Our service crews run parts stores on customers' sites, and we build our own field equipment. Pallets there are still moved by hired forklifts, so we want our own low mobile robot that drives under a waiting pallet, lifts it and carries it away.

1. Supply 40 sets a year, each of one robot and the stands for one pallet.
2. It carries a wooden pallet of 1200 x 800 x 144 mm, with up to 1000 kg on the lift, pallet included.
3. Crews load by hand, so the pallet's underside stands at most 420 mm above the floor. The stands take up no more than 2.8 x 1.3 m. The floor may be drilled.
4. It drives at 3 km/h loaded, moves lengthwise and sideways, and turns on the spot within a 2.3 m circle.
5. Floors are dry indoor concrete. One wheel may stand 10 mm out of plane with the others; all must keep pressing on the floor.
6. A full lift takes at most 12 s. The load stays up without power.
7. A pallet set down 20 mm out of line settles within 10 mm of its place.
8. It works a 12-hour shift on one charge, driving about half the time. Supply is 24 V, to suit our chargers.
9. People share the aisles: ISO 3691-4 applies. It stops within 0.5 m from full speed, and has a stop button at each end. Where the lift comes down, a finger keeps 25 mm (ISO 13854).
10. Enclosure is IP30.
11. Crews service it on site. Batteries come out at floor level, without unloading the robot. The lift's top comes off without tools, and four M8 threads on the deck take our own rigs.
12. Robot and stands together weigh at most 650 kg.
13. Our workshop does steel fabrication and machining. It can make simple forms but no production moulds for large covers, and two fitters build each robot.

# The design

I take 500 kg for the robot, so 1500 kg rolls when it is loaded. That is 1500 x 9.81 / 4 = 3.7 kN on each wheel.

**Fitting under the pallet**

The pallet lies crosswise, with the ends of its 1200 mm length on two stands. The shelves are 403 mm high and 1050 apart, so each carries 75 mm of pallet. The lift platform is 902 wide over its feet and rises between them. Its rubber-faced rails travel from 381 to 451 mm. Lowered, the pallet stops on the rails pass 14.5 mm below shelf height, which leaves room for a sagging pallet. Raised, the pallet clears the 30 mm guide wedges by 18 mm.

Lowered, the collars on the lift's posts stand 293 mm above the floor, and a finger needs 25 mm below them. That leaves a deck at 265 mm and a lid at 277. A 250 mm wheel is about the largest that fits below.

**Sideways, on a floor that is not flat**

Two driven wheels with castors cannot move sideways. Four steered drive wheels can, but need eight motors and a steering ring at each wheel. Four mecanum wheels need only four motors, and I accept their rougher running. Each has eight barrel rollers at 45 degrees, with polyurethane moulded over grooved aluminium cores.

These wheels steer by friction, so none may hang free. On four springs, a wheel 10 mm out of plane changes each spring by 2.5 mm. To keep half of an empty wheel's 1.2 kN they may have at most 240 N/mm. The payload's 2.45 kN a wheel would then sink the robot 10 mm, more than half of the pallet's 18 mm over the wedges. So the front drives bolt to the frame, and both rear drives sit on a rocker that turns about one lengthwise pin. A wheel 10 mm out of plane tilts it by 10/800, or 0.7 degrees. Buffers touch from 0.6 degrees, and steel stops end the swing at 1 degree, or 14 mm across the 800 mm track.

The rocker has two 9.53 mm webs, 95 deep at the pin. A wheel's 3.7 kN at 400 mm gives 1.48 kN m. Shared by the webs, with the pin's hole taken out, that is about 62 MPa in S355.

Each wheel has a 750 W servo and a 40:1 planetary reducer. At 3000 rpm the wheel turns at 75 rpm, or 3.5 km/h. Rated torque is 2.39 x 40 x 0.9 = 86 N m, so four wheels push with 4 x 86 / 0.125 = 2750 N. Rolling drag at 3 % is 440 N. The bearing housing reaches into the hollow hub, so the wheel's middle falls within the width of the outer taper bearing and hardly bends the shaft.

**Lifting four corners evenly**

A scissor lift closed to 60 mm on 700 mm arms lies at 5 degrees and needs about 120 kN of thrust. Four separately driven jacks could tilt the pallet if one stops. I use four Tr24x5 screw jacks joined by one 06B chain, with a fifth servo and a 25:1 worm gearbox.

Payload and platform weigh 10.2 kN. One turn of the drive sprocket lifts 5 x 17/21 = 4.05 mm. With 0.29 for the screws and 0.95 for the chain, the gearbox must give 24 N m; it is rated at 35. The chain pull is 24 / 0.0259 = 0.93 kN. At 3000 rpm the lift moves at 8.1 mm/s.

The posts stand 1450 apart along the robot. Each platform rail is a 38.1 mm square tube with a 50.8 x 25.4 tube welded below. The pallet's three boards bring 1.2 kN m to its middle, or about 130 MPa. The upper tube alone would see over 260 MPa and sag about four times as much.

Ramped stops, 850 apart, hold the 800 mm pallet lengthwise. Rubber holds it sideways.

**Making forty sets a year**

The frame, rocker and platform are welded S355. Laser-cut plates locate each other by slots and tabs, so little fixturing is needed. A mandrel lines up the bored cheeks of each axle during welding. The floors' threads and the pivot's dowel holes follow afterwards, where weld shrinkage no longer moves them. Screws, posts, shafts and housings are turned.

Bent sheet cannot follow the round scanner pods, and an injection mould is ruled out. The end shells are therefore vacuum-formed from 4 mm ABS, with 1 degree of draft. Both ends are the same shape turned round, so one form makes 80 shells a year. Scanner guards and hatches are printed in nylon. Side covers, battery doors and lid are sheet metal. Only the roller treads, 1280 a year, need a mould, and it is small.

**Power, safety and cables**

Four 12 V, 90 Ah gel blocks give 24 V and 4.3 kWh. Lead is heavy, but the mass limit allows its 104 kg. They sit in two cassettes that slide out sideways and unplug as they are drawn.

Two 270 degree scanners at opposite corners see all round through a slot 90 to 130 mm high. Their pods widen the body from 970 to 1147 mm. A safety controller reads scanners and stop buttons in two channels, brakes the motors, then removes torque and opens two contactors.

Cables run between the two rails and through edged windows. Leads to the rear motors have slack at the rocker. A feed-through at each end lets its harness unplug.

**Building and servicing**

The fitters hang the rocker, slide in the drives from the sides and bolt on the wheels. Jacks, chain and lift drive follow, then the electric trays, cassettes, shells and covers. The platform drops onto the posts last, held by four pull-ring plungers. An eye bolt draws one idler along a slot to tension the chain. Each screw is greased through a nipple in its post.

**Check against the brief**

- Payload, 1000 kg: met by the lift, which needs 10.2 kN of the 15 kN rated. A poorly greased screw takes much of that margin. The roller treads' life at 3.7 kN a wheel is to be tested. The stands' strength at 4.9 kN each and the fatigue of the platform's welds at 130 MPa have to be worked out.
- Pallet height: met, 403 mm of 420. Floor space: met, 2456 x 1105 mm of 2800 x 1300.
- Speed: met, 3.5 km/h at rated motor speed against 3. Sideways travel: met, as the front and rear mecanum wheels of each side turn opposite ways. Turning circle: met, 2043 mm over the pods, within 2300.
- Uneven floor: met at 10 mm. The buffers press from about 8 mm, and the stops end the swing at 14 mm.
- Lift time: met, 70 / 8.1 = 8.6 s of 12.
- Holding without power: met while the chain is whole. The motor brake gives 2.4 x 25 = 60 N m at the sprocket, against 6.6 N m from the load without any friction. Missed if the chain breaks, as only the friction of the screws then holds. A switch must then stop the lift and the drives; how it can feel a break in any run of the chain, at rest too, has to be worked out. A test must also show that freshly greased screws hold a full load while the robot shakes and brakes.
- Settling on the stands: to be tested. The wedges catch a pallet up to 30 mm out of line and leave 5 mm of play, but the pallet must slip on the rubber as it lands.
- Twelve hours: missed on a shift of full loads only, to be tested on a mixed one. The batteries allow 4320 / 12 = 360 W on average, or 288 W if a fifth stays in them. Rolling drag with a full load takes 440 x 0.83 / 2 = 180 W. At 70 % efficiency, and with 80 W for electronics and brakes, that becomes 180 / 0.7 + 80 = 337 W. Lithium blocks of more capacity must replace the gel ones; their size and whether they suit your chargers have to be worked out. 24 V: met.
- Stopping: to be tested. Rated torque gives 1.8 m/s2 and 0.26 m from 3.5 km/h, plus reaction time.
- ISO 3691-4: to be tested, once the performance levels of the safety functions are worked out. Stop buttons: met, one at each end.
- Finger room: met between lift and robot. At the lowest working height 50.5 mm stay free under the rails, 28 mm between the four post collars and the deck, and 28 mm between the upright aerial's tip and the cross tube. With posts and stands 25 mm lower, the last two would be only 3 mm. The scanner fields also stop the lift when someone is near. Missed between a pallet and its shelves, where the gap closes to nothing: the fields used at the stands must be laid out to keep hands away.
- IP30: missed from below at the rear axle, whose cheeks swing with the rocker. A gap of 16 mm stays open between them and the plate under the axle, 18 mm above them and 25 mm at each of their ends. Rubber lips must close these gaps and follow the cheeks, which move 5 mm up and down; their shape and fixing have to be worked out. The front cheeks are fixed, so they reach to 0.6 mm under the covers and stand on sills that lap the plate under the axle. Each outer crossmember ends 1.5 mm from the shell, where a square end would leave up to 11 mm. Plugs close the middle floor's four 6.6 mm jig holes, and a strip under the tensioner bolt covers its 11 mm wide slot. Missed too at each battery door, which stands 4 mm off the floor's edge, and at the lid's corners, open by 4 mm: the doors need a strip inside their lower edge, and the corners must be welded shut. On lips, covers and vents it is to be tested: the side vents are 2.4 mm wide, against a 2.5 mm probe.
- Batteries at floor level: met, also with a load on, as the cassettes reach 241 mm and the lowered rails stay at 315, but a cassette holds 52 kg of batteries and needs a trolley.
- Platform off without tools, and M8 threads: met, but the four sprung pins must be held out while the platform is lifted, so it takes helpers. The lowered posts still stand 48 mm above the lid, so rigs must fit between them.
- Mass: to be weighed. The budget is 520 kg for robot and stands; with the 500 kg taken above for the robot and 65 kg for the stands it is 565 kg. Both are under 650.
- Tooling: met, with one large form and a small tread mould. Forty sets a year, with two fitters to a robot: not shown until the hours for a set are added up.

Two more trade-offs remain. The pallet rests inside the stands' legs, so each stand needs its three M12 floor anchors or it tips. And the low body leaves only 48 mm between the middles of the two guides of a raised post. The 25 mm that the posts gain for finger room load these guides more, so side play there needs testing under braking.

Six changes asked for above are not in the model that follows: the switch for a broken chain, the scanner fields for the stands, the lithium blocks, the lips at the rear axle, the strips in the battery doors and the closed lid corners. The switch and the fields protect people, so no robot may be released before both are made and the greased screws have held in their test.

design.py (build123d, millimetres) builds the pieces and their assembly, and ends with product, the parts list, where each made piece names the folder of its shop programs. Its other words: bodies: what moves as one, the first standing still; joins: how the copies of a body hold; joints: a tree, each at 0 in the pose drawn; stops: copies that meet at the end of a range; couples: gears, screws, belts and cables; rolls: how it runs on the floor; cables: drawn only; order: each copy with the way it comes from, and how far; show: about six seconds of the product at work; along: threaded on before the wire is fixed; beside: lies by the product; bends: pressed aside as the other moves; carries: the load of its use; yearly: how many are made in a year; spec: the ratings, loads, sizes and flows of such a product; drives: what moves each axis; tools: tool points with their payload. Part 1 of 4:

FILE: design.py
"""Low pallet-lifting robot on four mecanum wheels, with its dock and a loaded pallet."""

import math
from functools import cache

from build123d import *


# ---- stock and fits
THIN, SKIN, MEDIUM, PLATE, THICK = 1.9, 3.04, 4.76, 6.35, 12.7
FIT = 0.05  # comes off the shaft of every pilot and running fit
ON_SHAFT, IN_BORE = 0.02, 0.03  # interference of the seats of roller and spherical plain bearings, m5 and N7
SNUG = 0.006  # likewise for ball bearings, k5 and J7
TIGHT = 0.08  # likewise for the bronze bushes, whose bores are cut FIT oversize and close by as much
LOOSE, TAB_PLAY = 0.6, 0.25  # play in laser-cut slots and bores, and in those that locate a piece for welding
SHIM = 1  # as drawn; each is chosen at assembly
LEAD_IN = 0.5
CLEAR = {3: 3.4, 4: 4.5, 5: 5.5, 6: 6.6, 8: 9, 10: 11}
PITCH = {3: 0.5, 4: 0.7, 5: 0.8, 6: 1, 8: 1.25, 10: 1.5}
COVER_HOLE = 6.6  # for M5, so that a cover can be set on the welded frame
CORE = {3: 2.5, 4: 3.3, 5: 4.2, 6: 5, 8: 6.8, 10: 8.5}
KEY_DEPTH = {6: 3.5, 8: 4}  # DIN 6885
PILOT = 2.3  # for tapping screws 2.9
THIN_R, SKIN_R = 2, 4  # inner bend radii
# Cut edges that a hand meets are tumbled or chamfered 0.3; the drawing leaves them square

# ---- body
LENGTH, WIDTH, HEIGHT = 1800, 1147, 277  # over the scanner pods and the lid
FACE, SIDE, CORNER_R = 830, 485, 100
SKIRT, DECK, EDGE_R = 35, 265, (8, 4.8)  # EDGE_R: outside and inside
DRAFT = 1  # the walls lean in from the skirt, so that the shell leaves its tool
LEAN = math.tan(math.radians(DRAFT))
WALL, BACKING = 4, 6  # the formed shell, and the plates bonded behind it
SHELL_BACK = 562  # where the end shells meet the side covers
POD_R, POD_TOP, POD_EDGE_R, POD_BLEND_R, POD_COVE_R = 122, 235, 20, 100, 12
POD = (POD_R - WIDTH / 2, POD_R - LENGTH / 2)
SLOT_Z, SLOT_END = (90, 130), (-302, -612)
LINER, LUG = 10.9, 24  # the wall behind the scanner slot stands this far in
LINER_FEET = [(-320, LINER + SKIN + LUG / 2 - FACE), (LINER + SKIN + LUG / 2 - SIDE, -692)]  # it comes off for the wheel
HOOD_NOTCH, GUARD_NOTCH = (32, 190), (60, 70)  # width and the height where each ends
GUARD_END, SEAM = (-243, -570), 0.8
GUARD_SCREW_X, GUARD_SCREW_Z, GUARD_SCREW_Y = -257, (53, 102), -588
SILL, SLOPE, RIM_R = 131, 44, (7.2, 4)
RECESS_SILL, RECESS_TOP, RECESS_BACK = 237, 277, 245  # half widths
PANEL_SIZE, PANEL_R, PANEL_V, PANEL_SINK, SEAT_BEVEL, SEAT_R = (426, 162), 20, 96, 5, 35, (5, 3.4)
PANEL_SCREWS = [(u, PANEL_V + v) for u in (-196, 196) for v in (-64, 64)]
SLOPE_PLANE = Plane((0, -FACE, SILL), (1, 0, 0), (0, -math.sin(math.radians(SLOPE)), math.cos(math.radians(SLOPE))))
HATCH_SIZE, HATCH_R, HATCH_Z, HATCH_LEDGE = (148, 69), 8, 87, 6
LATCH_PAN, LATCH_SCREWS = 46, [(x, y) for x in (-32.5, 32.5) for y in (-20, 20)]
SPEAKER, SPEAKER_D, SPEAKER_EARS, SPEAKER_RING_T = (-179, 88), 68, (-42, 42), 8
SKIRT_SCREWS = [(x, 16 - FACE) for x in (-110, 110, 340)]  # from below
LID_SIZE = (590, 1260)
COVER_IN = 272  # inner edge of the side covers, under the lid

# ---- panel fittings, across and up the slope
STOP_AT, BEACON_AT, RESET_AT, RATING_AT = (0, 50), (155, 116), (167, 43), (-91, 47)
RATING_SIZE, RATING_T = (80, 50), 0.76
SOCKET_16_AT, SOCKET_6_AT, AERIALS_AT = (-100, 110), (78, 98), [(-179, 149), (-186, 60)]
SOCKET_16, SOCKET_6 = 93, 60  # length of the 16B and 6B housings; both are 43 wide, with holes 32 apart
SCREEN_AT, FAR_STOP_AT, MAIN_SWITCH_AT, RELEASE_AT, FUNCTION_AT = (-92, PANEL_V), (42, 56), (95, 52), (132, 48), [(25, 112), (65, 112)]  # far panel
SCREEN_CUT, SCREEN_SCREWS = (168, 100), [(x, y) for x in (-92, 92) for y in (-40, 40)]

# ---- frame
UNDERSIDE = 33.5
FLOOR_TOP, FRAME_TOP, COVER_TOP = UNDERSIDE + PLATE, DECK - WALL, DECK - WALL + SKIN
AXLE_Y, WHEEL_X, BAY = 525, 400, 135  # BAY: from an axle to its two crossmembers
INNER_Y, OUTER_Y = AXLE_Y - BAY, AXLE_Y + BAY
RAIL_X, LAP_Z, ARCH, ARCH_R = 85, 150, (105, 190), 40  # the rear jacks hang on the rails' arches, whose corners are well rounded
FRAME_SIDE, END_SIDE = SIDE - SKIN, SIDE - 15
STRINGER, STRINGER_X = (50.8, 19.05), 265
STRINGER_Z = FRAME_TOP - STRINGER[1]
COVER_SCREW_X, COVER_SCREW_Y, SHELL_SCREW_Y = 281, (-520, -180, 180, 520), 595
LOAD_BOSSES = [(x, y) for x in (-255, 255) for y in (-450, 450)]
WAY, CHAIN_WAY = ((140, 60), 12, (0, 216)), (76, 68)  # windows for cables and chain in each crossmember
BAY_WALL_Y = 22
POST_HOLE, POST_HOLES_Z = 13, (54, 220)
BELLY, BELLY_SCREWS = (560, 330, MEDIUM), [(x, y) for x in (-265, 265) for y in (-153, 153)]

# ---- wheels, along the axle from the wheel's middle
WHEEL_R, WHEEL_HALF, ROLLERS = 125, 64, 8
ROLLER_CIRCLE, ROLLER_HALF, ROLLER_END_R, TREAD, TREAD_EDGE_R = 98, 63, 18.1, 7, 1.5
CORE_GROOVE, CORE_GROOVES_Z = (3, 1), (8, 24, 40, 59)  # width and depth; they key the tread to its core
ROLLER_SEAT, AXLE_HALF, HEAD_SEAT, AXLE_D, AXLE_THREAD = 67.2, 70, 77, 12, 16
ROLLER_POCKETS = [(27, 46), (23.5, 63.8), (14, ROLLER_SEAT), (AXLE_D / 2, AXLE_HALF)]  # radius, and floor along the roller
HEAD_POCKET_R = 9
SIDE_PLATE_R, HUB_HALF, HUB_D, HUB_PILOT, HUB_BORE, HUB_CIRCLE = 120, 40, 138, 100, 86, 122
HUB_WEB, HUB_THREAD, HUB_RECESS = (34, 52), 18, 80
WHEEL_BORE, WHEEL_CIRCLE, DOWEL = 30, 60, (8, 24)
DOWEL_TIGHT, DOWEL_FREE = DOWEL[0] - IN_BORE, DOWEL[0] + 0.03  # reamed holes

# ---- wheel drives, along the axle from the wheel's middle
REDUCER_FACE, CHEEK_FACE, FLANGE_FACE, NOSE_END = -99, -91, -79, 17
CHEEK_BORE, FLANGE_D, FLANGE_CIRCLE, NOSE_D = 120, 168, 146, 78
TAPER, TAPER_AT = (35, 62, 18), (FLANGE_FACE, -15)  # bearings 32007
SEAL, SEAL_AT = (45, 62, 8), 6
STUB_D, STUB, KEY, KEY_AT = 25, (-133, -89), (8, 7, 32), -114
SHAFT_FLANGE_D, SHAFT_FLANGE_T, SPIGOT_L = 80, 14, 12
REDUCER_L, REDUCER_PILOT, REDUCER_CIRCLE, REDUCER_RATIO = 120, 80, 100, 40
MOTOR_L, MOTOR_CIRCLE, MOTOR_PLUGS, MOTOR_PLUG_TOP = 160, 90, (-116, -146), 56  # 80 flange, pilot 70, shaft 19
MOTOR_RATED, MOTOR_PEAK, MOTOR_RPM = 2.39, 6, 3000

# ---- rocker
WEB_Y, WEB_T, WEB_Z = 88, 9.53, (70, 165)  # the webs swing under the corners of the rails' arches
ROCK, BUFFER_ROCK, BUFFER = 1, 0.6, (25, 15)  # the buffers touch first, and the webs' horns end the swing
CHEEK_X, CHEEK_TAB = WHEEL_X + CHEEK_FACE - THICK, 60
PIVOT, PIVOT_RING_W = (30, 47, 22), 18  # spherical plain bearing GE30
PIVOT_BAR, PIVOT_END, PIVOT_NOSE, PIVOT_FLANGE, PIVOT_CIRCLE, PIVOT_DOWEL_L = 34.925, BAY - 3, 60, (98, 10), 80, 16

# ---- lift
POST_X, POST_Y, POST_D, POST_TOP = 387, 725, 38, 355  # POST_TOP: lowered, the collars leave 28 for a finger
LIFT_RANGE, LIFT_STOPS = (-30, 40), (-32, 48)
COLLAR_D, COLLAR_H, PIN_D, PIN_THREAD = 68, 32, 8, 12
FLANGE_SIZE, FLANGE_T, FOOT_SCREWS = (128, 170), 9.53, [(x, y) for x in (-43, 43) for y in (-65, 65)]
FOOT_HOLE, FOOT_WASHER = 13, (8.4, 23, 4)  # for M8: each collar is set to its post, within 2.5
TUBE, TUBE_WALL, TUBE_R = 38.1, 3, 4
TUBE_Z = POST_TOP + FLANGE_T + PLATE
PLATFORM_TOP = TUBE_Z + TUBE
STIFFENER, STIFFENER_HALF = (50.8, 25.4), 630  # lowered, it leaves over 25 for a finger (ISO 13854)
POCKET, STOP_T, STOP_L, STOP_RAMP = 850, 9.525, 50, 30  # POCKET: between the toes of the pallet stops
FACING = (30, 2)  # rubber on the rails holds the pallet in sideways travel
PALLET_Z = PLATFORM_TOP + FACING[1]
# jacks and chain
CHAIN_Z, CHAIN_PITCH, TEETH, DRIVE_TEETH, TOOTH_W = 54, 9.525, 21, 17, 5.3  # ISO 606 chain 06B-1
CHAIN_INNER, LINK_PLATES = 5.72, 3.1  # its width between the inner plates, and the plates and pin end on each side
SPROCKET_Z, SPROCKET_BORE = CHAIN_Z - TOOTH_W / 2, 18
SPROCKET_HUB, SMALL_KEY, DRIVE_HUB, DRIVE_KEY = (40, 20), (6, 6, 14), (36, 28), (6, 6, 25)  # a hub's diameter and length
BEARING, BEARING_Z, ABUTMENTS = (25, 52, 20.6), SPROCKET_Z + SPROCKET_HUB[1], (32, 45)  # bearing 3205: its two rows take the load and the chain's pull
CIRCLIP, CIRCLIP_GROOVE = (43, 55, 2), 2.15  # DIN 472
SHELF_Z, SHELF_W, SHELF_BORE = 80, 136, 72
JACK_D, JACK_BORE, JACK_WALL, JACK_CIRCLE, JACK_PILOT, JACK_SPLIT, JACK_TOP = 104, 60, 6, 88, 70, 113, 259
SCREW_D, SCREW_LEAD, SCREW_DEPTH, SCREW_ROOT_W, SCREW_COLLAR_TOP = 24, 5, 2.75, 1.8, 103  # Tr24x5
NUT_Z, NUT_L, NUT_FLANGE, NUT_D, NUT_CIRCLE = SCREW_COLLAR_TOP - LIFT_STOPS[0], 44, 12, 32, 48
POST_Z, POST_FLANGE = NUT_Z + NUT_FLANGE, 10
JACK_SHOULDER = POST_Z + POST_FLANGE + LIFT_STOPS[1]
SCREW_THREAD = (SCREW_COLLAR_TOP + 8, NUT_Z + NUT_L + LIFT_STOPS[1])
GUIDE, GUIDE_Z, WIPER = (POST_D, 44, 42), JACK_SHOULDER + 3, (POST_D, 46, 7)
SWITCHES_Z = NUT_Z + LIFT_RANGE[0], POST_Z + POST_FLANGE + LIFT_RANGE[1]  # the nut's flange reaches the lower one and the post's flange the upper; each stays covered to its hard stop
NIPPLE_D, NIPPLE_Z, GREASE_WAY = 6, POST_TOP - COLLAR_H - 3, 18  # in the back of each post, in reach above the deck
IDLER_X, IDLER_Y, IDLER_BORE, IDLER_W = 96, 708, 16, 18.3
DRIVE_AT, TENSIONER_AT, TAKE_UP, TENSIONER_LUG_Y = (32, -60), (-15, 80), (-10, 40), 175
EYE_BOLT = (20, 12, 130)  # DIN 444 M10: the eye's diameter and width, and the length from its middle
SLIDE_SIZE, SLIDE_SCREWS = (152, 50), [(-40, 0), (40, 0)]
TUNNEL_SLIDES, END_SLIDES = [(0, -200), (0, 240)], [(-235, -744), (235, -744)]
WORM_RATED, WORM_PEAK = 35, 70  # N m at its output
WORM_RATIO, WORM_AXIS, WORM_FLANGE, WORM_SCREWS = 25, (-40, 39), -70, [(x, y) for x in (-82, 40) for y in (-42, 42)]

# ---- batteries, electrics and sensors, as on the right side and at the near end
BATTERY = (353, 175, 190)  # case L5
CASSETTE_AT, CASSETTE_IN, CASSETTE_H, CASSETTE_BACK, CASSETTE_LIP = (273, -181), (354, 351), 110, 160, 199
CASSETTE_Z, PULL = FLOOR_TOP + SKIN, (27, 25)  # PULL: the room for the fingers behind its pull lip, and the lip's depth
RUNNER, RUNNER_Y, RUNNER_SCREWS, RUNNER_SINK = ((-181, 206), 30), 153, [(-160, 0), (160, 0)], 8.96  # RUNNER_SINK: ISO 10642 M4
CASSETTE_SCREW_X, STRAP_X, STRAP_W, STRAP_SCREW_Y = 194, 60, 40, 191
STRAP_PAD, STRAP_GAP = 6, 4  # foam, free and squeezed
CATCH_X, CATCH_LUG = 466, (24, 20, 9.53)
TRAY_AT, TRAY_SIZE = (285, 220), (370, 318)
TRAY_SCREWS, TRAY_TOP = [(110, 71), (110, 352), (460, 71), (460, 369)], FLOOR_TOP + PLATE
# units with two ears: middle, turn, distance from the middle to each screw
AMPLIFIERS = [((368, 150 + 48 * k), 0, 81) for k in range(5)]
RESISTOR, BUSBAR, FUSE, PRECHARGE = ((368, 95), 0, 76), ((245, 240), 90, 126), ((130, 150), 90, 56), ((190, 150), 90, 36)
CONTACTORS = [((130, 290), 90, 41), ((190, 290), 90, 41)]
COMPUTER, DIN_RAIL = ((370, 285), 90, 81), ((285, 125), 0, 150)
DIN_UNITS = {"Logic supply": (185, 48, 110), "Safety controller": (268, 90, 115), "Ethernet switch": (345, 48, 90), "Fuse terminals": (395, 48, 55)}  # x, width, height
BOARD_AT, BOARD_SIZE, BOARD_T, STANDOFF = (190, 285), (130, 90), 1.6, 16
BOARD_HOLES = [(x, y) for x in (-60, 60) for y in (-40, 40)]
BOARD_PLUGS, BOARD_PLUG_H = {"supply": (-42, -34), "bus": (-54, 6), "computer": (54, 6), "near end": (0, 35), "far end": (14, -35)}, 7
POLE_X, POLE_Y, POLE_D, POLE_TOP, TAIL = 143, 62, 20, BATTERY[2] - 18, (16, 3)  # TAIL: the braids on the poles
PLUG_Z = CASSETTE_Z + THIN + POLE_TOP + TAIL[1] / 2
PLUG_NOSE, PLUG_FLANGE, PLUG_STUDS = (76, 24, 32), 3, [(-28, 146), (28, 146)]  # the studs stand in the cassette's back wall
BATTERY_SOCKET, SOCKET_EARS = (92, 36, 28), (-66, 66)
ISOLATOR_AT, ISOLATOR_BOX, ISOLATOR_STUDS, ISOLATOR_SCREWS, KNOB_HOLE = (470, 84, 185), (70, 60), (-20, 24), [(425, 230), (455, 230)], 44
BATTERY_WAY, TRAY_WAY = ((96, 64), 8, (CASSETTE_AT[1], 205)), ((296, 136), 12, (TRAY_AT[1] - 7, 172))  # windows in each rail: size, corner, middle
FEED_Z, FEED_EARS = 202, (-80, 80)
CONTACTS_AT, CONTACT_EARS, CONTACT_STUDS = (0, 290), (-66, 66), (-25, 25)
SCANNER, SCANNER_BACK = (-490, -834), 52
SCANNER_PLACE = Pos(*SCANNER, FLOOR_TOP) * Rot(0, 0, -45)  # it looks along its own -y
SCANNER_SCREWS, BRACKET_SCREWS = [(x, 26) for x in (-36, 36)], [(x, 28) for x in (-63, 63)]
CAMERA_AT, CAMERA_EARS, CAMERA_TOP, LAMP_SIZE, LAMP_Z, LAMP_HOLES = (0, -718), (-43, 43), 36, 52, 6, [(x, y) for x in (-21, 21) for y in (-21, 21)]
LAMP_PLUG, LAMP_LEDGE = (0, 21), (2.5, 3)  # LAMP_LEDGE: width and thickness
INLET_AT, INLET_EARS = (0, -782), (-32, 32)
CHAIN_GUARD = (150, (-11, 16, 58), 26)  # half width; toe, upright and edge from the inlet; height

# ---- dock and load
DOCK_TUBE, DOCK_WALL, DOCK_R, DOCK_Y, DOCK_L, DOCK_TOP = 31.75, 2, 3, 790, 1095, 403  # DOCK_TOP: the lowered pallet stops pass under a pallet that sags between the shelves
DOCK_LEG_X, DOCK_OUT_X, DOCK_SHELF_X, DOCK_LEGS = 711, 1212, 525, 4
BRACE_TUBE, BRACE_ANGLE, BRACE_TOP, GUSSET_Z = 25.4, 37, 376, 223
GUSSET_HOLE, GUSSET_HOLE_AT = 9, (685, 369)
GUSSET_PITCH, BEARER_X = 360, 565  # a bearer between each two gussets carries the shelf's edge
STAND_Y, STAND_PLAY, DOCK_GUIDE = 860, 5, (40, 30, 25)  # wedges (length, height, run) lead a pallet to its stand on the shelves
PALLET, PALLET_BOARD, PALLET_BLOCK, CARTON, CARD = (1200, 800, 144), 22, 95, (1184, 790, 826), 4
PAYLOAD_KG = 1000

CUT = Mode.SUBTRACT


# ================================================================ features
def block(x, y, z, mode=Mode.ADD):
    """A box between two values on each axis."""
    with Locations((sum(x) / 2, sum(y) / 2, sum(z) / 2)):
        Box(abs(x[1] - x[0]), abs(y[1] - y[0]), abs(z[1] - z[0]), mode=mode)


def rod(d, z, points=((0, 0),), mode=Mode.ADD):
    """Upright cylinders between two heights."""
    with Locations(*[(x, y, sum(z) / 2) for x, y in points]):
        Cylinder(d / 2, abs(z[1] - z[0]), mode=mode)


def pad(size, r, z, at=(0, 0), mode=Mode.ADD, plane=Plane.XY):
    """A rectangle with round corners, raised between two heights."""
    with BuildSketch(plane.offset(z[0])) as outline:
        with Locations(at):
            RectangleRounded(*size, r)
    extrude(outline.sketch, amount=z[1] - z[0], mode=mode)


def holes(d, points):
    with Locations(*points):
        Circle(d / 2, mode=CUT)


def window(size, r, *points, mode=CUT):
    with Locations(*points):
        RectangleRounded(*size, r, mode=mode)


def strip(x, y, mode=Mode.ADD):
    """A rectangle between two values on each axis."""
    with Locations((sum(x) / 2, sum(y) / 2)):
        Rectangle(abs(x[1] - x[0]), abs(y[1] - y[0]), mode=mode)


def both(v):
    return -v, v


def circle_of(d, count, start=0, at=(0, 0)):
    angles = [math.radians(start + 360 * k / count) for k in range(count)]
    return [(at[0] + d / 2 * math.cos(a), at[1] + d / 2 * math.sin(a)) for a in angles]


def shifted(points, by):
    return [(x + by[0], y + by[1]) for x, y in points]


def opposite(points):
    """The points, and the same at the other end of the robot."""
    return [*points, *[(-x, -y) for x, y in points]]


def ears(unit):
    at, turn, reach = unit
    return circle_of(2 * reach, 2, turn, at)


def stepped(start, outside, inside=(), edge=LEAD_IN):
    """Half section of a turned piece from z = start. A step is (diameter, z where it ends), and a taper adds its last diameter. Square outer corners are chamfered."""
    def side(steps):
        ends = [start, *[step[1] for step in steps]]
        points = [p for (d, z, *taper), before in zip(steps, ends) for p in (Vector(d / 2, before), Vector((taper or [d])[0] / 2, z))]
        return [p for k, p in enumerate(points) if not k or p != points[k - 1]]

    corners, points = side(outside) + side(inside or [(0, outside[-1][1])])[::-1], []
    for a, b, c in zip(corners[-1:] + corners, corners, corners[1:] + corners[:1]):
        size = min(edge, 0.4 * (a - b).length, 0.4 * (c - b).length)
        sharp = b.X == 0 or size < 0.19 or (b - a).cross(c - b).Z <= 0 or abs((b - a).dot(c - b)) > 1e-6
        points += [b] if sharp else [b + (a - b).normalized() * size, b + (c - b).normalized() * size]
    with BuildSketch(Plane.XZ) as half:
        Polygon(*points, align=None)
    return half.sketch


def tapped(d, points, mouth, end):
    """Blind threads between two heights, over a deeper core hole."""
    rod(d, (mouth, end), points, CUT)
    rod(CORE[d], (mouth, end + math.copysign(3 * PITCH[d], end - mouth)), points, CUT)


def keyway(key, d, z):
    """Seat of a parallel key (width, height, length) on the +x side of a shaft."""
    with BuildSketch(Plane.YZ.offset(d / 2 - KEY_DEPTH[key[0]])) as seat:
        with Locations((0, z)):
            SlotOverall(key[2], key[0], rotation=90)
    extrude(seat.sketch, amount=d, mode=CUT)


def hub_key_top(key, d):
    return d / 2 - KEY_DEPTH[key[0]] + key[1] + 0.3


def hub_keyway(key, d, z):
    block((0, hub_key_top(key, d)), both(key[0] / 2), z, CUT)


def folded(points, t, r, plane):
    """Section of bent sheet, t thick on the left of the path; r is the inner radius."""
    path = [Vector(*p) for p in points]
    lefts = [Vector(a.Y - b.Y, b.X - a.X).normalized() * t for a, b in zip(path, path[1:])]
    other = [p + (a + b) / (1 + a.dot(b) / t**2) for p, a, b in zip(path, lefts[:1] + lefts, lefts + lefts[-1:])]
    with BuildSketch(plane) as section:
        Polygon(*path, *other[::-1], align=None)
        for a, b, c, twin in zip(path, path[1:], path[2:], other[1:]):
            left = (b - a).cross(c - b).Z > 0
            for corner, radius in ((b, r + t * left), (twin, r + t * (not left))):
                fillet(section.vertices().sort_by_distance(corner)[0], radius)
    return section.sketch


def tube_section(w, h, wall, r, plane=Plane.XY):
    with BuildSketch(plane) as section:
        RectangleRounded(w, h, r)
        RectangleRounded(w - 2 * wall, h - 2 * wall, r - wall, mode=CUT)
    return section.sketch


def place(origin, z, x=None):
    return Plane(origin, x, z).location if x else Plane(origin, z_dir=z).location


def frame_side(z):
    """Half the frame's width at a height, inside the side covers."""
    return FRAME_SIDE - (z - SKIRT) * LEAN


FRONT = Plane((0, -FACE - SKIRT * LEAN, 0), (1, 0, 0), (0, -1, LEAN))  # x across, y up, z out of the near end
FLANK = Plane((SIDE + SKIRT * LEAN, 0, 0), (0, 1, 0), (1, 0, LEAN))  # likewise for the right side
POD_AXIS = place((*POD, 0), (-1, -1, 0), (1, -1, 0))


# ================================================================ shells and covers
def body_plan(inset, z):
    with BuildSketch(Plane.XY.offset(z)) as plan:
        RectangleRounded(2 * (SIDE - inset), 2 * (FACE - inset), CORNER_R - inset)
    return plan.sketch


def pod_plan(inset, z):
    """The round pod, blended into the end and the side."""
    centre, reach, sink = Vector(*POD), POD_R + POD_BLEND_R, 0.6
    y, x = sink - FACE - POD_BLEND_R, sink - SIDE - POD_BLEND_R
    blends = [Vector(POD[0] + math.sqrt(reach**2 - (y - POD[1]) ** 2), y), Vector(x, POD[1] + math.sqrt(reach**2 - (x - POD[0]) ** 2))]
    first, second = [centre + (b - centre).normalized() * (POD_R - inset) for b in blends]
    start, end = blends[0] + Vector(0, POD_BLEND_R + inset), blends[1] + Vector(POD_BLEND_R + inset, 0)
    with BuildSketch(Plane.XY.offset(z)) as plan:
        with BuildLine():
            TangentArc(start, first, tangent=(-1, 0))
            ThreePointArc(first, centre + Vector(-1, -1).normalized() * (POD_R - inset), second)
            TangentArc(end, second, tangent=(0, -1))
            Polyline(end, (start.X, end.Y), start)
        make_face()
    return plan.sketch


def recess(wall):
    """The room of the panel recess: a sloping floor between two splayed cheeks."""
    run = (DECK - SILL) / math.tan(math.radians(SLOPE))
    with BuildPart() as room:
        block(both(SIDE), (-LENGTH / 2, -SHELL_BACK), (0, DECK + 30))
        split(bisect_by=SLOPE_PLANE.offset(-wall))
        for hand in both(1):
            sill, top, back = Vector(hand * RECESS_SILL, -FACE, SILL), Vector(hand * RECESS_TOP, -FACE, DECK), Vector(hand * RECESS_BACK, run - FACE, DECK)
            split(bisect_by=Plane(sill, z_dir=(top - sill).cross(back - sill) * hand).offset(-wall))
        floor = room.faces().sort_by(SortBy.AREA).filter_by(lambda f: f.normal_at().dot(SLOPE_PLANE.z_dir) < -0.99)[0]
        fillet([floor.edges().sort_by(Axis.X)[k] for k in (0, -1)], 10 + wall)
    return room.part


@cache
def end_body(inside):
    """One end of the robot as a solid, or the room in it, which is the forming tool's shape."""
    wall, bottom = WALL * inside, SKIRT - 30 * inside
    inset = wall + (bottom - SKIRT) * LEAN
    with BuildPart() as pod:
        extrude(pod_plan(inset, bottom), amount=POD_TOP - wall - bottom, dir=(0, 0, 1))
        draft(pod.faces().filter_by(GeomType.CYLINDER), Plane.XY.offset(bottom), DRAFT)
        fillet(pod.edges().group_by(Axis.Z)[-1].filter_by(GeomType.CIRCLE), POD_EDGE_R - wall)
    with BuildPart() as end:
        extrude(body_plan(inset, bottom), amount=DECK - wall - bottom)
        draft(end.faces().filter_by(lambda f: abs(f.normal_at().Z) < 0.5), Plane.XY.offset(bottom), DRAFT)
        split(bisect_by=Plane((0, 30 * inside - SHELL_BACK, DECK), z_dir=(0, -1, -0.2 * inside)))
        fillet(end.edges().group_by(Axis.Z)[-1].filter_by(lambda e: e.center().Y < -SHELL_BACK - 1), EDGE_R[inside])
        add(recess(wall), mode=CUT)
        add(pod.part)
        fillet(end.edges().filter_by(lambda e: e.geom_type == GeomType.CIRCLE and abs(e.center().Z - POD_TOP + wall) < 0.01 and abs(e.arc_center.X + SIDE - CORNER_R) < 0.01), POD_COVE_R + wall)
        rim = end.edges().filter_by(lambda e: abs(e.center().X) < RECESS_TOP + 10 and e.center().Z > SILL - 5 and e.center().Y < -OUTER_Y)
        fillet(rim.filter_by(lambda e: e.center().Y < EDGE_R[0] + 5 - FACE or e.center().Z > DECK - wall - 0.01), RIM_R[inside])
        grow = 1.5 + wall * math.tan(math.radians(45 - SEAT_BEVEL / 2))
        with BuildSketch(SLOPE_PLANE.offset(-PANEL_SINK - wall)):  # the panel's seat
            window([v + 2 * grow for v in PANEL_SIZE], PANEL_R + grow, (0, PANEL_V), mode=Mode.ADD)
        extrude(amount=PANEL_SINK + 1, taper=-SEAT_BEVEL, mode=CUT)
        foot, *_, brim = end.edges(Select.LAST).group_by(Axis(SLOPE_PLANE.origin, SLOPE_PLANE.z_dir))
        fillet(brim.sort_by(Axis.X), SEAT_R[inside])
        fillet(foot.sort_by(Axis.X), 2 + wall)
    return end.part


GUARD_SCREWS = [FRONT.location * Pos(GUARD_SCREW_X, GUARD_SCREW_Z[0]), Rot(0, 0, 180) * FLANK.location * Pos(-GUARD_SCREW_Y, GUARD_SCREW_Z[0])]
SHELL_SCREW = FRONT.location * Pos(GUARD_SCREW_X, GUARD_SCREW_Z[1])
PANEL_WINDOW, POST_WINDOW = ((PANEL_SIZE[0] - 30, PANEL_SIZE[1] - 26), 34), POST_D + 14
POST_WINDOWS, SHELL_DECK_SCREWS = [(x, -POST_Y) for x in both(POST_X)], [(x, -SHELL_SCREW_Y) for x in both(STRINGER_X)]
SINK_D, SKIRT_BLOCK_T = 11.2, 12  # SINK_D: ISO 10642 M5


def countersunk(*places):
    with Locations(*places):
        CounterSinkHole(CLEAR[5] / 2, SINK_D / 2, 2 * WALL, 90)


@cache
def make_end_shell():
    with BuildPart() as shell:
        add(end_body(False))
        add(end_body(True), mode=CUT)
        # scanner slot, the notch over the scanner's display, and the place of the guard
        block((-WIDTH, SLOT_END[0]), (-LENGTH, SLOT_END[1]), SLOT_Z, CUT)
        pad((HOOD_NOTCH[0], 2 * (HOOD_NOTCH[1] - SLOT_Z[0])), HOOD_NOTCH[0] / 2 - 1, (POD_R - 20, POD_R + 5), (0, SLOT_Z[0]), CUT, Plane(POD_AXIS))
        block((-WIDTH, GUARD_END[0] + SEAM), (-LENGTH, GUARD_END[1] + SEAM), (0, SLOT_Z[0] + SEAM), CUT)
        countersunk(SHELL_SCREW)
        # behind the panel, with holes for heat-set inserts
        pad(*PANEL_WINDOW, (-20, 0), (0, PANEL_V), CUT, SLOPE_PLANE)
        with Locations(SLOPE_PLANE):
            rod(5, (-20, 0), PANEL_SCREWS, CUT)
        # hatch and speaker
        pad(HATCH_SIZE, HATCH_R, (-WALL - 1, 1), (0, HATCH_Z), CUT, FRONT)
        with Locations(FRONT):
            rod(SPEAKER_D, (-WALL - 1, 1), [SPEAKER], CUT)
        # lift posts, and the screws into the stringers
        rod(POST_WINDOW, (FRAME_TOP - 1, HEIGHT), POST_WINDOWS, CUT)
        rod(COVER_HOLE, (FRAME_TOP - 1, HEIGHT), SHELL_DECK_SCREWS, CUT)
    return shell.part


@cache
def make_hatch_frame():
    with BuildPart() as part:
        pad((HATCH_SIZE[0] + 20, HATCH_SIZE[1] + 12), HATCH_R, (0, BACKING))
        pad([v - 2 * HATCH_LEDGE for v in HATCH_SIZE], 4, (0, BACKING), mode=CUT)
    return part.part


@cache
def make_speaker_ring():
    with BuildPart() as part:
        with BuildSketch():
            SlotOverall(2 * SPEAKER_EARS[1] + 14, SPEAKER_D + 10)
            holes(SPEAKER_D, [(0, 0)])
            holes(PILOT, [(x, 0) for x in SPEAKER_EARS])
        extrude(amount=SPEAKER_RING_T)
    return part.part


@cache
def make_skirt_block():
    with BuildPart() as part:
        pad((40, 2 * (SKIRT_SCREWS[0][1] + FACE - WALL - 0.3)), 2, (0, SKIRT_BLOCK_T))
        rod(6, (0, SKIRT_BLOCK_T), mode=CUT)
    return part.part


LINER_HOLE, GROMMET_D, LINER_TOP = (-366, 64), 20, DECK - 10  # the scanner's two leads pass the hole


@cache
def make_slot_liner():
    """The wall behind the scanner slot."""
    x, y = LINER - SIDE, LINER - FACE
    with BuildPart() as part:
        extrude(folded([(x, GUARD_END[1] - 4), (x, y), (SLOT_END[0] + 14, y)], SKIN, CORNER_R - LINER - SKIN, Plane.XY.offset(FLOOR_TOP)), amount=LINER_TOP - FLOOR_TOP, dir=(0, 0, 1))
        with Locations(Plane.XZ.offset(FACE)):
            rod(GROMMET_D, (-2 * LINER, 0), [LINER_HOLE], CUT)
    return part.part


@cache
def make_guard_lug():
    with BuildPart() as part:
        pad((LUG, LUG), 3, (0, PLATE))
        rod(5, (0, PLATE), mode=CUT)
    return part.part


@cache
def make_scanner_guard():
    with BuildPart() as part:
        add(end_body(False))
        add(end_body(True), mode=CUT)
        block((-WIDTH, GUARD_END[0]), (-LENGTH, GUARD_END[1]), (0, SLOT_Z[0]), Mode.INTERSECT)
        fillet(part.edges().filter_by(Axis.Y).group_by(Axis.X)[-1].sort_by(Axis.Z)[-1], 5)
        pad((GUARD_NOTCH[0], 60), 6, (POD_R - 20, POD_R + 5), (0, GUARD_NOTCH[1] + 30), CUT, Plane(POD_AXIS))
        countersunk(*GUARD_SCREWS)
    return part.part


@cache
def make_hatch():
    with BuildPart() as part:
        pad([v - 2 * SEAM for v in HATCH_SIZE], HATCH_R - SEAM, (-WALL, 0))
        rod(8, (-WALL - 6, 0), LATCH_SCREWS)
        rod(PILOT, (-WALL - 6, 0), LATCH_SCREWS, CUT)
        rod(LATCH_PAN + 0.6, (-WALL, 0), mode=CUT)
    return part.part


def socket_screws(at, length, turn):
    return [tuple(Vector(*at) + Vector(x, y).rotate(Axis.Z, turn))[:2] for x in both(length / 2 + 5) for y in both(16)]


SOCKETS = [(SOCKET_16_AT, SOCKET_16, 0), (SOCKET_6_AT, SOCKET_6, 90)]
BUTTON_HOLE, SMALL_HOLE, AERIAL_HOLE = 22.3, 16.2, 6.4  # IEC 60947-5-1 buttons; SMA bulkhead sockets


def panel_blank():
    window(PANEL_SIZE, PANEL_R, (0, PANEL_V), mode=Mode.ADD)
    holes(CLEAR[4], PANEL_SCREWS)
    holes(BUTTON_HOLE, [BEACON_AT])
    holes(SMALL_HOLE, [RESET_AT])


@cache
def make_socket_panel():
    with BuildPart() as part:
        with BuildSketch():
            panel_blank()
            holes(BUTTON_HOLE, [STOP_AT])
            holes(AERIAL_HOLE, AERIALS_AT)
            for at, length, turn in SOCKETS:
                window((35, length - 11) if turn else (length - 11, 35), 3, at)
                holes(CLEAR[4], socket_screws(at, length, turn))
        extrude(amount=SKIN)
    return part.part


@cache
def make_screen_panel():
    with BuildPart() as part:
        with BuildSketch():
            panel_blank()
            holes(BUTTON_HOLE, [FAR_STOP_AT, MAIN_SWITCH_AT, RELEASE_AT])
            holes(SMALL_HOLE, FUNCTION_AT)
            window(SCREEN_CUT, 3, SCREEN_AT)
            holes(CLEAR[4], shifted(SCREEN_SCREWS, SCREEN_AT))
        extrude(amount=SKIN)
    return part.part


@cache
def make_rating_plate():
    with BuildPart() as part:
        pad(RATING_SIZE, 2, (0, RATING_T))
    return part.part


# a cover post stands on a cross wall's face at y, and reaches along way
COVER_POSTS = [(-INNER_Y, -1), (BAY_WALL_Y + MEDIUM, 1), (INNER_Y, 1)]
SIDE_SCREWS = [(y + way * POST_HOLE, z) for y, way in COVER_POSTS for z in POST_HOLES_Z]
DOOR_SCREWS = SIDE_SCREWS[:4]


@cache
def make_side_cover():
    with BuildPart() as part:
        extrude(folded([(SIDE, SKIRT), (frame_side(COVER_TOP) + SKIN, COVER_TOP), (COVER_IN, COVER_TOP)], SKIN, SKIN_R, Plane.XZ), amount=SHELL_BACK - SEAM, both=True)
        rod(COVER_HOLE, (FRAME_TOP, DECK), [(COVER_SCREW_X, y) for y in COVER_SCREW_Y], CUT)
        pad((2 * CASSETTE_LIP + 6, 2 * (STRINGER_Z + 3)), 6, (-SKIN - 1, 1), (CASSETTE_AT[1], 0), CUT, FLANK)
        with Locations(FLANK):
            rod(COVER_HOLE, (-SKIN - 1, 1), SIDE_SCREWS, CUT)
            rod(KNOB_HOLE, (-SKIN - 1, 1), [ISOLATOR_AT[1:]], CUT)
        for k in range(14):  # vents for the trays and the batteries, too narrow for the IP30 probe
            pad((150, 2.4), 1.1, (-SKIN - 1, 1), (TRAY_AT[1], 105 + 8 * k), CUT, FLANK)
    return part.part


@cache
def make_battery_door():
    (y0, z0), (y1, z1) = DOOR_SCREWS[0], DOOR_SCREWS[-1]
    with BuildPart() as part:
        with BuildSketch():
            window((y1 - y0 + 28, z1 - z0 + 50), 10, ((y0 + y1) / 2, (z0 + z1) / 2 + 8), mode=Mode.ADD)
            holes(COVER_HOLE, DOOR_SCREWS)
        extrude(amount=SKIN)
    return part.part


@cache
def make_lid():
    half_x, half_y, drop, corner = LID_SIZE[0] / 2, LID_SIZE[1] / 2, DECK - HEIGHT, THIN + THIN_R + 1
    with BuildPart() as part:
        extrude(folded([(half_x, drop), (half_x, 0), (-half_x, 0), (-half_x, drop)], THIN, THIN_R, Plane.XZ), amount=half_y - corner, both=True)
        extrude(folded([(half_y, drop), (half_y, 0), (-half_y, 0), (-half_y, drop)], THIN, THIN_R, Plane.YZ), amount=half_x - corner, both=True)
        rod(CLEAR[8], (drop, 0), LOAD_BOSSES, CUT)  # the four M8 load fixings
    return part.part


# ================================================================ frame, all
IDLERS = [(x, -IDLER_Y) for x in both(IDLER_X)]
SCANNER_FEET = [tuple((SCANNER_PLACE * Pos(*p)).position)[:2] for p in BRACKET_SCREWS]
CHAIN_GUIDE_SCREWS, PIVOT_SCREWS, PIVOT_DOWELS = [(x, 0) for x in both(15)], circle_of(PIVOT_CIRCLE, 4, 45), circle_of(PIVOT_CIRCLE, 2)
CASSETTE_SCREWS = [(CASSETTE_SCREW_X, y) for y in both(RUNNER_Y)]
JIG_HOLES = opposite([(440, 0), (0, 350)])  # the plate is screwed down through them while its edges are broken


@cache
def make_middle_floor():
    with BuildPart() as part:
        with BuildSketch():
            Rectangle(2 * FRAME_SIDE - 2, 2 * INNER_Y)
            window((270, 115), 20, *opposite(shifted([(0, y) for y in both(80)], CASSETTE_AT)))
            window((250, 200), 20, *opposite([TRAY_AT]))
            holes(5, opposite([*TRAY_SCREWS, *[(x, y - AXLE_Y) for x, y in BELLY_SCREWS if y > 0]]))
            holes(6, opposite(shifted(CASSETTE_SCREWS, CASSETTE_AT)))
            holes(6, shifted([(x, 0) for x in CONTACT_EARS], CONTACTS_AT))
            holes(18, shifted([(x, 0) for x in CONTACT_STUDS], CONTACTS_AT))
            holes(4, opposite(shifted([(x, y) for x, _ in RUNNER_SCREWS for y in both(RUNNER_Y)], CASSETTE_AT)))
            holes(5, [p for at in TUNNEL_SLIDES for p in shifted(SLIDE_SCREWS, at)])
            holes(CLEAR[6], JIG_HOLES)
            window((CLEAR[10], TAKE_UP[1] - TAKE_UP[0] + 14), 1, (TENSIONER_AT[0], TENSIONER_AT[1] + sum(TAKE_UP) / 2))  # for the tensioner bolt's square neck
        extrude(amount=PLATE)
    return part.part


@cache
def make_end_floor():
    inset = WALL + 1.5  # no finger passes between floor and shell
    with BuildPart() as part:
        with BuildSketch() as plan:
            strip(both(SIDE - inset), (inset - FACE, -OUTER_Y))
            fillet(plan.vertices().group_by(Axis.Y)[0], CORNER_R - inset)
            with Locations(POD):
                Circle(POD_R - WALL - 3)  # scanner ledge
            window((LAMP_SIZE + 2, LAMP_SIZE + 2), 4, CAMERA_AT)
            holes(CLEAR[10], IDLERS)
            holes(COVER_HOLE, SKIRT_SCREWS + LINER_FEET)
            holes(6, SCANNER_FEET)
            holes(5, [p for at in END_SLIDES for p in shifted(SLIDE_SCREWS, at)])
            holes(5, [(x, y - AXLE_Y) for x, y in BELLY_SCREWS if y < 0])
            holes(5, shifted([(x, 0) for x in CAMERA_EARS], CAMERA_AT) + shifted([(x, 0) for x in INLET_EARS], INLET_AT))
        extrude(amount=PLATE)
    return part.part


@cache
def make_rail():
    with BuildPart() as part:
        with BuildSketch():
            strip(both(OUTER_Y), (FLOOR_TOP, FRAME_TOP))
            window((2 * ARCH[0], 2 * ARCH[1]), ARCH_R, *[(y, 0) for y in both(AXLE_Y)])
            for y in both(INNER_Y - PLATE / 2):
                strip([y + v for v in both((PLATE + LOOSE) / 2)], (LAP_Z, FRAME_TOP), CUT)
            window(*BATTERY_WAY)
            window(*TRAY_WAY)
            holes(5, [(CASSETTE_AT[1] + y, PLUG_Z) for y in SOCKET_EARS])
        extrude(amount=PLATE)
    return part.part


def crossmember(low, high):
    """low, high: its half widths at the floor and at the top."""
    Polygon((-low, FLOOR_TOP), (low, FLOOR_TOP), (high, FRAME_TOP), (-high, FRAME_TOP), align=None)
    for x in both(STRINGER_X):
        strip([x + v for v in both((STRINGER[0] + LOOSE) / 2)], (STRINGER_Z, FRAME_TOP), CUT)
    window(*WAY)
    window((2 * CHAIN_WAY[0], 2 * CHAIN_WAY[1]), 8, (0, 0))
    holes(PIVOT_NOSE + LOOSE, [(0, WHEEL_R)])
    holes(DOWEL_TIGHT, shifted(PIVOT_DOWELS, (0, WHEEL_R)))  # they locate the pivot housing and take the axle's load in shear
    holes(8, shifted(PIVOT_SCREWS, (0, WHEEL_R)))
    with Locations(*[(x, WHEEL_R) for x in both(CHEEK_X + THICK / 2)]):
        Rectangle(THICK + TAB_PLAY, CHEEK_TAB + TAB_PLAY, mode=CUT)


@cache
def make_inner_crossmember():
    with BuildPart() as part:
        with BuildSketch() as outline:
            crossmember(frame_side(FLOOR_TOP), frame_side(FRAME_TOP))
            fillet([outline.vertices().sort_by_distance((x, FRAME_TOP, 0))[0] for x in both(SIDE)], EDGE_R[0])
            for x in both(RAIL_X + PLATE / 2):
                strip([x + v for v in both((PLATE + LOOSE) / 2)], (FLOOR_TOP, LAP_Z), CUT)
            holes(110, [(x, 140) for x in both(195)])
        extrude(amount=PLATE)
    return part.part


@cache
def make_outer_crossmember():
    with BuildPart() as part:
        with BuildSketch() as outline:
            crossmember(END_SIDE, END_SIDE)
            # away from the scanner it ends close to the shell
            Polygon((END_SIDE - 1, FLOOR_TOP), *[(frame_side(z) - 2.5, z) for z in (FLOOR_TOP, FRAME_TOP)], (END_SIDE - 1, FRAME_TOP), align=None)
            fillet(outline.vertices().sort_by_distance((SIDE, FRAME_TOP, 0))[0], EDGE_R[1])
            holes(110, [(x, 140) for x in both(195)])
            holes(4, [(x, FEED_Z) for x in FEED_EARS])
        extrude(amount=PLATE)
    return part.part


HOUSING_SCREWS = circle_of(FLANGE_CIRCLE, 6)


def cheek(down, up, half):
    """Carries a wheel drive; x points down. Tabs locate it, and a mandrel through both cheeks of an axle keeps them in line while they are welded."""
    strip((-up, down), both(half))
    holes(CHEEK_BORE, [(0, 0)])
    holes(10, HOUSING_SCREWS)


@cache
def make_axle_cheek():
    with BuildPart() as part:
        with BuildSketch():
            strip(both(CHEEK_TAB / 2), both(BAY + PLATE - LEAD_IN))
            cheek(WHEEL_R - FLOOR_TOP, FRAME_TOP - LOOSE - WHEEL_R, BAY)  # it closes the bay up to the covers
        extrude(amount=THICK)
    return part.part


@cache
def make_axle_sill():
    """It closes the floor between a belly plate and the cheek that stands on it."""
    with BuildPart() as part:
        block((BELLY[0] / 2 - 18, CHEEK_X + THICK), both(BAY - LOOSE / 2), (0, PLATE))
    return part.part


RIVET_NUT = (7, 13)
STRINGER_SCREWS = [(COVER_SCREW_X - STRINGER_X, y) for y in COVER_SCREW_Y] + [(0, y) for y in both(SHELL_SCREW_Y)]


@cache
def make_stringer():
    with BuildPart() as part:
        extrude(tube_section(*STRINGER, TUBE_WALL, TUBE_R, Plane.XZ), amount=OUTER_Y + PLATE, both=True)
        rod(RIVET_NUT[0], (0, STRINGER[1]), STRINGER_SCREWS, CUT)
    return part.part


@cache
def make_load_boss():
    top = HEIGHT - THIN - FRAME_TOP
    with BuildPart() as part:
        revolve(stepped(0, [(20, top)]), Axis.Z)
        rod(8, (0, top), mode=CUT)
    return part.part


@cache
def make_bay_wall():
    with BuildPart() as part:
        with BuildSketch():
            Polygon((RAIL_X + PLATE, FLOOR_TOP), *[(frame_side(z), z) for z in (FLOOR_TOP, STRINGER_Z)], (RAIL_X + PLATE, STRINGER_Z), align=None)
            window((120, 110), 20, (195, 140), (370, 140))
            holes(5, ISOLATOR_SCREWS)
        extrude(amount=MEDIUM)
    return part.part


@cache
def make_catch_lug():
    with BuildPart() as part:
        block(both(CATCH_LUG[0] / 2), both(CATCH_LUG[1] / 2), (0, CATCH_LUG[2]))
        rod(PIN_THREAD, (0, CATCH_LUG[2]), mode=CUT)  # M12x1.5
    return part.part


IDLER_Z = CHAIN_Z - IDLER_W / 2
EYE_Z = IDLER_Z + IDLER_W + 2 + EYE_BOLT[1] / 2


@cache
def make_tensioner_lug():
    with BuildPart() as part:
        with BuildSketch() as outline:
            strip(both(16), (FLOOR_TOP, EYE_Z + 16))
            fillet(outline.vertices().group_by(Axis.Y)[-1], 8)
            holes(CLEAR[10], [(0, EYE_Z)])
        extrude(amount=PLATE)
    return part.part


@cache
def make_cover_post():
    """Scalloped, so that a wheel passes it."""
    with BuildPart() as part:
        with BuildSketch():
            strip((0, 24), (FLOOR_TOP + 0.2, STRINGER_Z))
            holes(2 * WHEEL_R + 2, [(BAY, WHEEL_R)])
            holes(5, [(POST_HOLE, z) for z in POST_HOLES_Z])
        extrude(amount=PLATE)
    return part.part


SHELF_BACK = POST_Y - OUTER_Y - PLATE


@cache
def make_jack_shelf():
    with BuildPart() as part:
        with BuildSketch() as plan:
            strip(both(SHELF_W / 2), (-JACK_D / 2 - 4, SHELF_BACK))
            fillet(plan.vertices().group_by(Axis.Y)[0], 16)
            holes(SHELF_BORE + LOOSE, [(0, 0)])
            holes(6, circle_of(JACK_CIRCLE, 4))
        extrude(amount=THICK)
    return part.part


@cache
def make_jack_gusset():
    with BuildPart() as part:
        with BuildSketch():
            Polygon((0, 0), (95, 0), (95, 10), (10, 130), (0, 130), align=None)
        extrude(amount=PLATE)
    return part.part


@cache
def make_drive_shelf():
    with BuildPart() as part:
        with BuildSketch():
            strip(both(RAIL_X), (DRIVE_AT[1] - 54, DRIVE_AT[1] + 54))
            holes(SHELF_BORE + LOOSE, [DRIVE_AT])
            holes(6, shifted(WORM_SCREWS, DRIVE_AT))
        extrude(amount=PLATE)
    return part.part


@cache
def make_shell_bracket():
    with BuildPart() as part:
        with BuildSketch():
            strip(both(14), (FLOOR_TOP + 0.2, GUARD_SCREW_Z[1] + 10))
            holes(5, [(0, z) for z in GUARD_SCREW_Z])
        extrude(amount=PLATE)
    return part.part


@cache
def make_belly_plate():
    with BuildPart() as part:
        with BuildSketch():
            RectangleRounded(*BELLY[:2], 12)
            holes(COVER_HOLE, BELLY_SCREWS)
            holes(CLEAR[5], CHAIN_GUIDE_SCREWS)
        extrude(amount=BELLY[2])
    return part.part


@cache
def make_slot_cover():
    """The tensioner bolt clamps it under the floor and takes it along its slot."""
    with BuildPart() as part:
        with BuildSketch():
            RectangleRounded(30, 2 * (TAKE_UP[1] - TAKE_UP[0] + 14), 3)
            window((CLEAR[10], CLEAR[10]), 1, (0, 0))
        extrude(amount=THIN)
    return part.part


CHAIN_GUIDE_T = 12.7


@cache
def make_chain_guide():
    """The long runs of the chain slide over it."""
    with BuildPart() as part:
        with BuildSketch():
            RectangleRounded(2 * CHAIN_WAY[0], 60, 10)
            holes(5, CHAIN_GUIDE_SCREWS)
        extrude(amount=CHAIN_GUIDE_T)
    return part.part


@cache
def make_chain_slide():
    """It carries the chain over a floor plate, so that no run hangs free for more than 400."""
    with BuildPart() as part:
        with BuildSketch():
            RectangleRounded(*SLIDE_SIZE, 10)
            holes(CLEAR[5], SLIDE_SCREWS)
        extrude(amount=PLATE)
    return part.part


# ================================================================ rocker, all
PAD_Z = round(STRINGER_Z - (STRINGER_X + BUFFER[0] / 2) * math.tan(math.radians(BUFFER_ROCK)) - BUFFER[1] - PLATE, 1)
PIVOT_SEAT, PIVOT_FACE = PIVOT_END - PIVOT[2], BAY + PLATE
PIVOT_RING_Z = PIVOT_SEAT + (PIVOT[2] - PIVOT_RING_W) / 2


def horn_top(x):
    """The edge that lies flat under a stringer at the end of the swing."""
    return x, WHEEL_R + (STRINGER_Z - WHEEL_R - x * math.sin(math.radians(ROCK))) / math.cos(math.radians(ROCK))


@cache
def make_rocker_web():
    with BuildPart() as part:
        with BuildSketch():
            Polygon((0, WEB_Z[0]), (CHEEK_X, WEB_Z[0]), horn_top(CHEEK_X), horn_top(CHEEK_X - 70), (CHEEK_X - 130, WEB_Z[1]), (0, WEB_Z[1]), align=None)
            strip((0, CHEEK_X + THICK - LEAD_IN), [WHEEL_R + z for z in both(CHEEK_TAB / 2)])
            mirror(about=Plane.YZ)
            holes(PIVOT_BAR + TAB_PLAY, [(0, WHEEL_R)])
        extrude(amount=WEB_T)
    return part.part


@cache
def make_rocker_cheek():
    with BuildPart() as part:
        with BuildSketch() as outline:
            cheek(86, PAD_Z + PLATE - WHEEL_R, WEB_Y + WEB_T + THICK)
            fillet(outline.vertices().filter_by(lambda v: abs(v.Y) > WEB_Y), 12)
            with Locations(*[(0, y) for y in both(WEB_Y + WEB_T / 2)]):
                Rectangle(CHEEK_TAB + TAB_PLAY, WEB_T + TAB_PLAY, mode=CUT)
        extrude(amount=THICK)
    return part.part


@cache
def make_rocker_pad():
    with BuildPart() as part:
        with BuildSketch():
            strip((STRINGER_X - 30, CHEEK_X), both(WEB_Y))
            holes(6, [(STRINGER_X, 0)])
        extrude(amount=PLATE)
    return part.part


@cache
def make_pivot_pin():
    """It is welded through both webs, so that they share the wheels' thrust."""
    journal, shoulder = PIVOT[0] + ON_SHAFT, PIVOT_SEAT - SHIM
    with BuildPart() as part:
        revolve(stepped(-PIVOT_END, [(journal, -shoulder), (PIVOT_BAR, shoulder), (journal, PIVOT_END)]), Axis.Z)
    return part.part


@cache
def make_pivot_housing():
    top = PIVOT_FACE + PIVOT_FLANGE[1]
    with BuildPart() as part:
        revolve(stepped(PIVOT_RING_Z, [(PIVOT_NOSE, PIVOT_FACE), (PIVOT_FLANGE[0], top)], [(PIVOT[1] - IN_BORE, PIVOT_RING_Z + PIVOT_RING_W), (42, top)]), Axis.Z)
        rod(CLEAR[8], (PIVOT_FACE, top), PIVOT_SCREWS, CUT)
        rod(DOWEL_FREE, (PIVOT_FACE, top), PIVOT_DOWELS, CUT)
    return part.part


# ================================================================ wheels and their drives, all
REDUCER_SCREWS, HUB_SCREWS, WHEEL_SCREWS = circle_of(REDUCER_CIRCLE, 4, 45), circle_of(HUB_CIRCLE, ROLLERS), circle_of(WHEEL_CIRCLE, 6)
PLATE_DOWEL, WHEEL_DOWEL = circle_of(HUB_CIRCLE, 1, 180 / ROLLERS), circle_of(WHEEL_CIRCLE, 1, 30)
SHAFT_END, SHAFT_FLANGE, SHAFT_SHOULDER, LOCK_THREAD_END = HUB_WEB[0] + SPIGOT_L, (HUB_WEB[0] - SHAFT_FLANGE_T, HUB_WEB[0]), TAPER_AT[1] + TAPER[2], FLANGE_FACE + 1
DOWEL_HOLE = DOWEL[1] / 2 + 1

@cache
def make_bearing_housing():
    with BuildPart() as part:
        revolve(stepped(REDUCER_FACE, [(CHEEK_BORE - 2 * FIT, CHEEK_FACE), (FLANGE_D, FLANGE_FACE), (NOSE_D, NOSE_END)],
                        [(REDUCER_PILOT, REDUCER_FACE + 4.5), (TAPER[1] - IN_BORE, TAPER_AT[0] + TAPER[2]), (56, TAPER_AT[1]), (TAPER[1] - IN_BORE, NOSE_END)], 1), Axis.Z)
        rod(CLEAR[10], (CHEEK_FACE, FLANGE_FACE), HOUSING_SCREWS, CUT)
        rod(CLEAR[8], (REDUCER_FACE, FLANGE_FACE), REDUCER_SCREWS, CUT)
    return part.part


@cache
def make_wheel_shaft():
    with BuildPart() as part:
        revolve(stepped(STUB[0], [(STUB_D - 0.03, STUB[1]), (TAPER[0], LOCK_THREAD_END), (TAPER[0] - 2.5, LOCK_THREAD_END + 3), (TAPER[0] + ON_SHAFT, SHAFT_SHOULDER),
                                  (SEAL[0], SHAFT_FLANGE[0]), (SHAFT_FLANGE_D, SHAFT_FLANGE[1]), (WHEEL_BORE - FIT, SHAFT_END)]), Axis.Z)  # M35x1.5 for the locknut
        keyway(KEY, STUB_D, KEY_AT)
        rod(10, SHAFT_FLANGE, WHEEL_SCREWS, CUT)
        rod(DOWEL_TIGHT, SHAFT_FLANGE, WHEEL_DOWEL, CUT)
    return part.part


@cache
def make_hub():
    with BuildPart() as part:
        revolve(stepped(-WHEEL_HALF, [(HUB_PILOT - 2 * FIT, -HUB_HALF), (HUB_D, HUB_HALF), (HUB_PILOT - 2 * FIT, WHEEL_HALF)],
                        [(HUB_BORE, HUB_WEB[0]), (WHEEL_BORE, HUB_WEB[1]), (HUB_RECESS, WHEEL_HALF)], 1), Axis.Z)
        rod(CLEAR[10], HUB_WEB, WHEEL_SCREWS, CUT)
        rod(DOWEL_FREE, HUB_WEB, WHEEL_DOWEL, CUT)
        with Locations(Location(), Rot(180, 0, 0)):  # a seat for each side plate; the dowel clocks it, so that the rollers' seats face each other
            tapped(8, HUB_SCREWS, HUB_HALF, HUB_HALF - HUB_THREAD)
            rod(DOWEL_TIGHT, (HUB_HALF - DOWEL_HOLE, HUB_HALF), PLATE_DOWEL, CUT)
            rod(DOWEL[0] - 0.2, (HUB_HALF - DOWEL_HOLE - 2, HUB_HALF), PLATE_DOWEL, CUT)
    return part.part


def roller_place(hand, k=0):
    """A roller's middle on its wheel: z along the roller, x away from the wheel's axis."""
    return Rot(0, 0, 360 * k / ROLLERS) * Pos(ROLLER_CIRCLE, 0, 0) * Rot(-45 * hand, 0, 0)


HUB_SCREW_SEAT = WHEEL_HALF - 8.5


def side_plate_section():
    return stepped(HUB_HALF, [(2 * SIDE_PLATE_R, WHEEL_HALF)], [(HUB_PILOT, WHEEL_HALF)], 1)


def side_plate(hand):
    with BuildPart() as seat:
        for r, z in [*[(r, (0, floor)) for r, floor in ROLLER_POCKETS], (HEAD_POCKET_R, (HEAD_SEAT, 2 * HEAD_SEAT))]:
            with BuildSketch(Plane.XY.offset(z[0])):
                SlotCenterPoint((20, 0), (0, 0), 2 * r)  # open toward the rim
            extrude(amount=z[1] - z[0])
        rod(CLEAR[8], (AXLE_HALF, HEAD_SEAT))
    with BuildPart() as part:
        revolve(side_plate_section(), Axis.Z)
        rod(CLEAR[8], (HUB_HALF, WHEEL_HALF), HUB_SCREWS, CUT)
        rod(15, (HUB_SCREW_SEAT, WHEEL_HALF), HUB_SCREWS, CUT)
        rod(DOWEL_FREE, (HUB_HALF, WHEEL_HALF), PLATE_DOWEL, CUT)
        with Locations(*[roller_place(hand, k) for k in range(ROLLERS)]):
            add(seat.part, mode=CUT)
    return part.part


@cache
def make_right_hand_plate():
    return side_plate(1)


@cache
def make_left_hand_plate():
    return side_plate(-1)


ROLLER_R, CORE_LAND, NEEDLE = WHEEL_R - ROLLER_CIRCLE, 26, (AXLE_D, 18, 12)
CROWN_R = (ROLLER_HALF**2 + (ROLLER_R - ROLLER_END_R) ** 2) / (2 * (ROLLER_R - ROLLER_END_R))


def barrel(under):
    """Half section of a roller, so far under its running face."""
    with BuildSketch(Plane.XZ) as half:
        with BuildLine():
            ThreePointArc((ROLLER_END_R - under, -ROLLER_HALF), (ROLLER_R - under, 0), (ROLLER_END_R - under, ROLLER_HALF))
            Polyline((ROLLER_END_R - under, ROLLER_HALF), (0, ROLLER_HALF), (0, -ROLLER_HALF), (ROLLER_END_R - under, -ROLLER_HALF))
        make_face()
        if not under:
            fillet(half.vertices().filter_by(lambda v: v.X > 1), TREAD_EDGE_R)
    return half.sketch


def core_d(z):
    return round(max(2 * (ROLLER_R - TREAD - CROWN_R + math.sqrt(CROWN_R**2 - z**2)), CORE_LAND), 1)
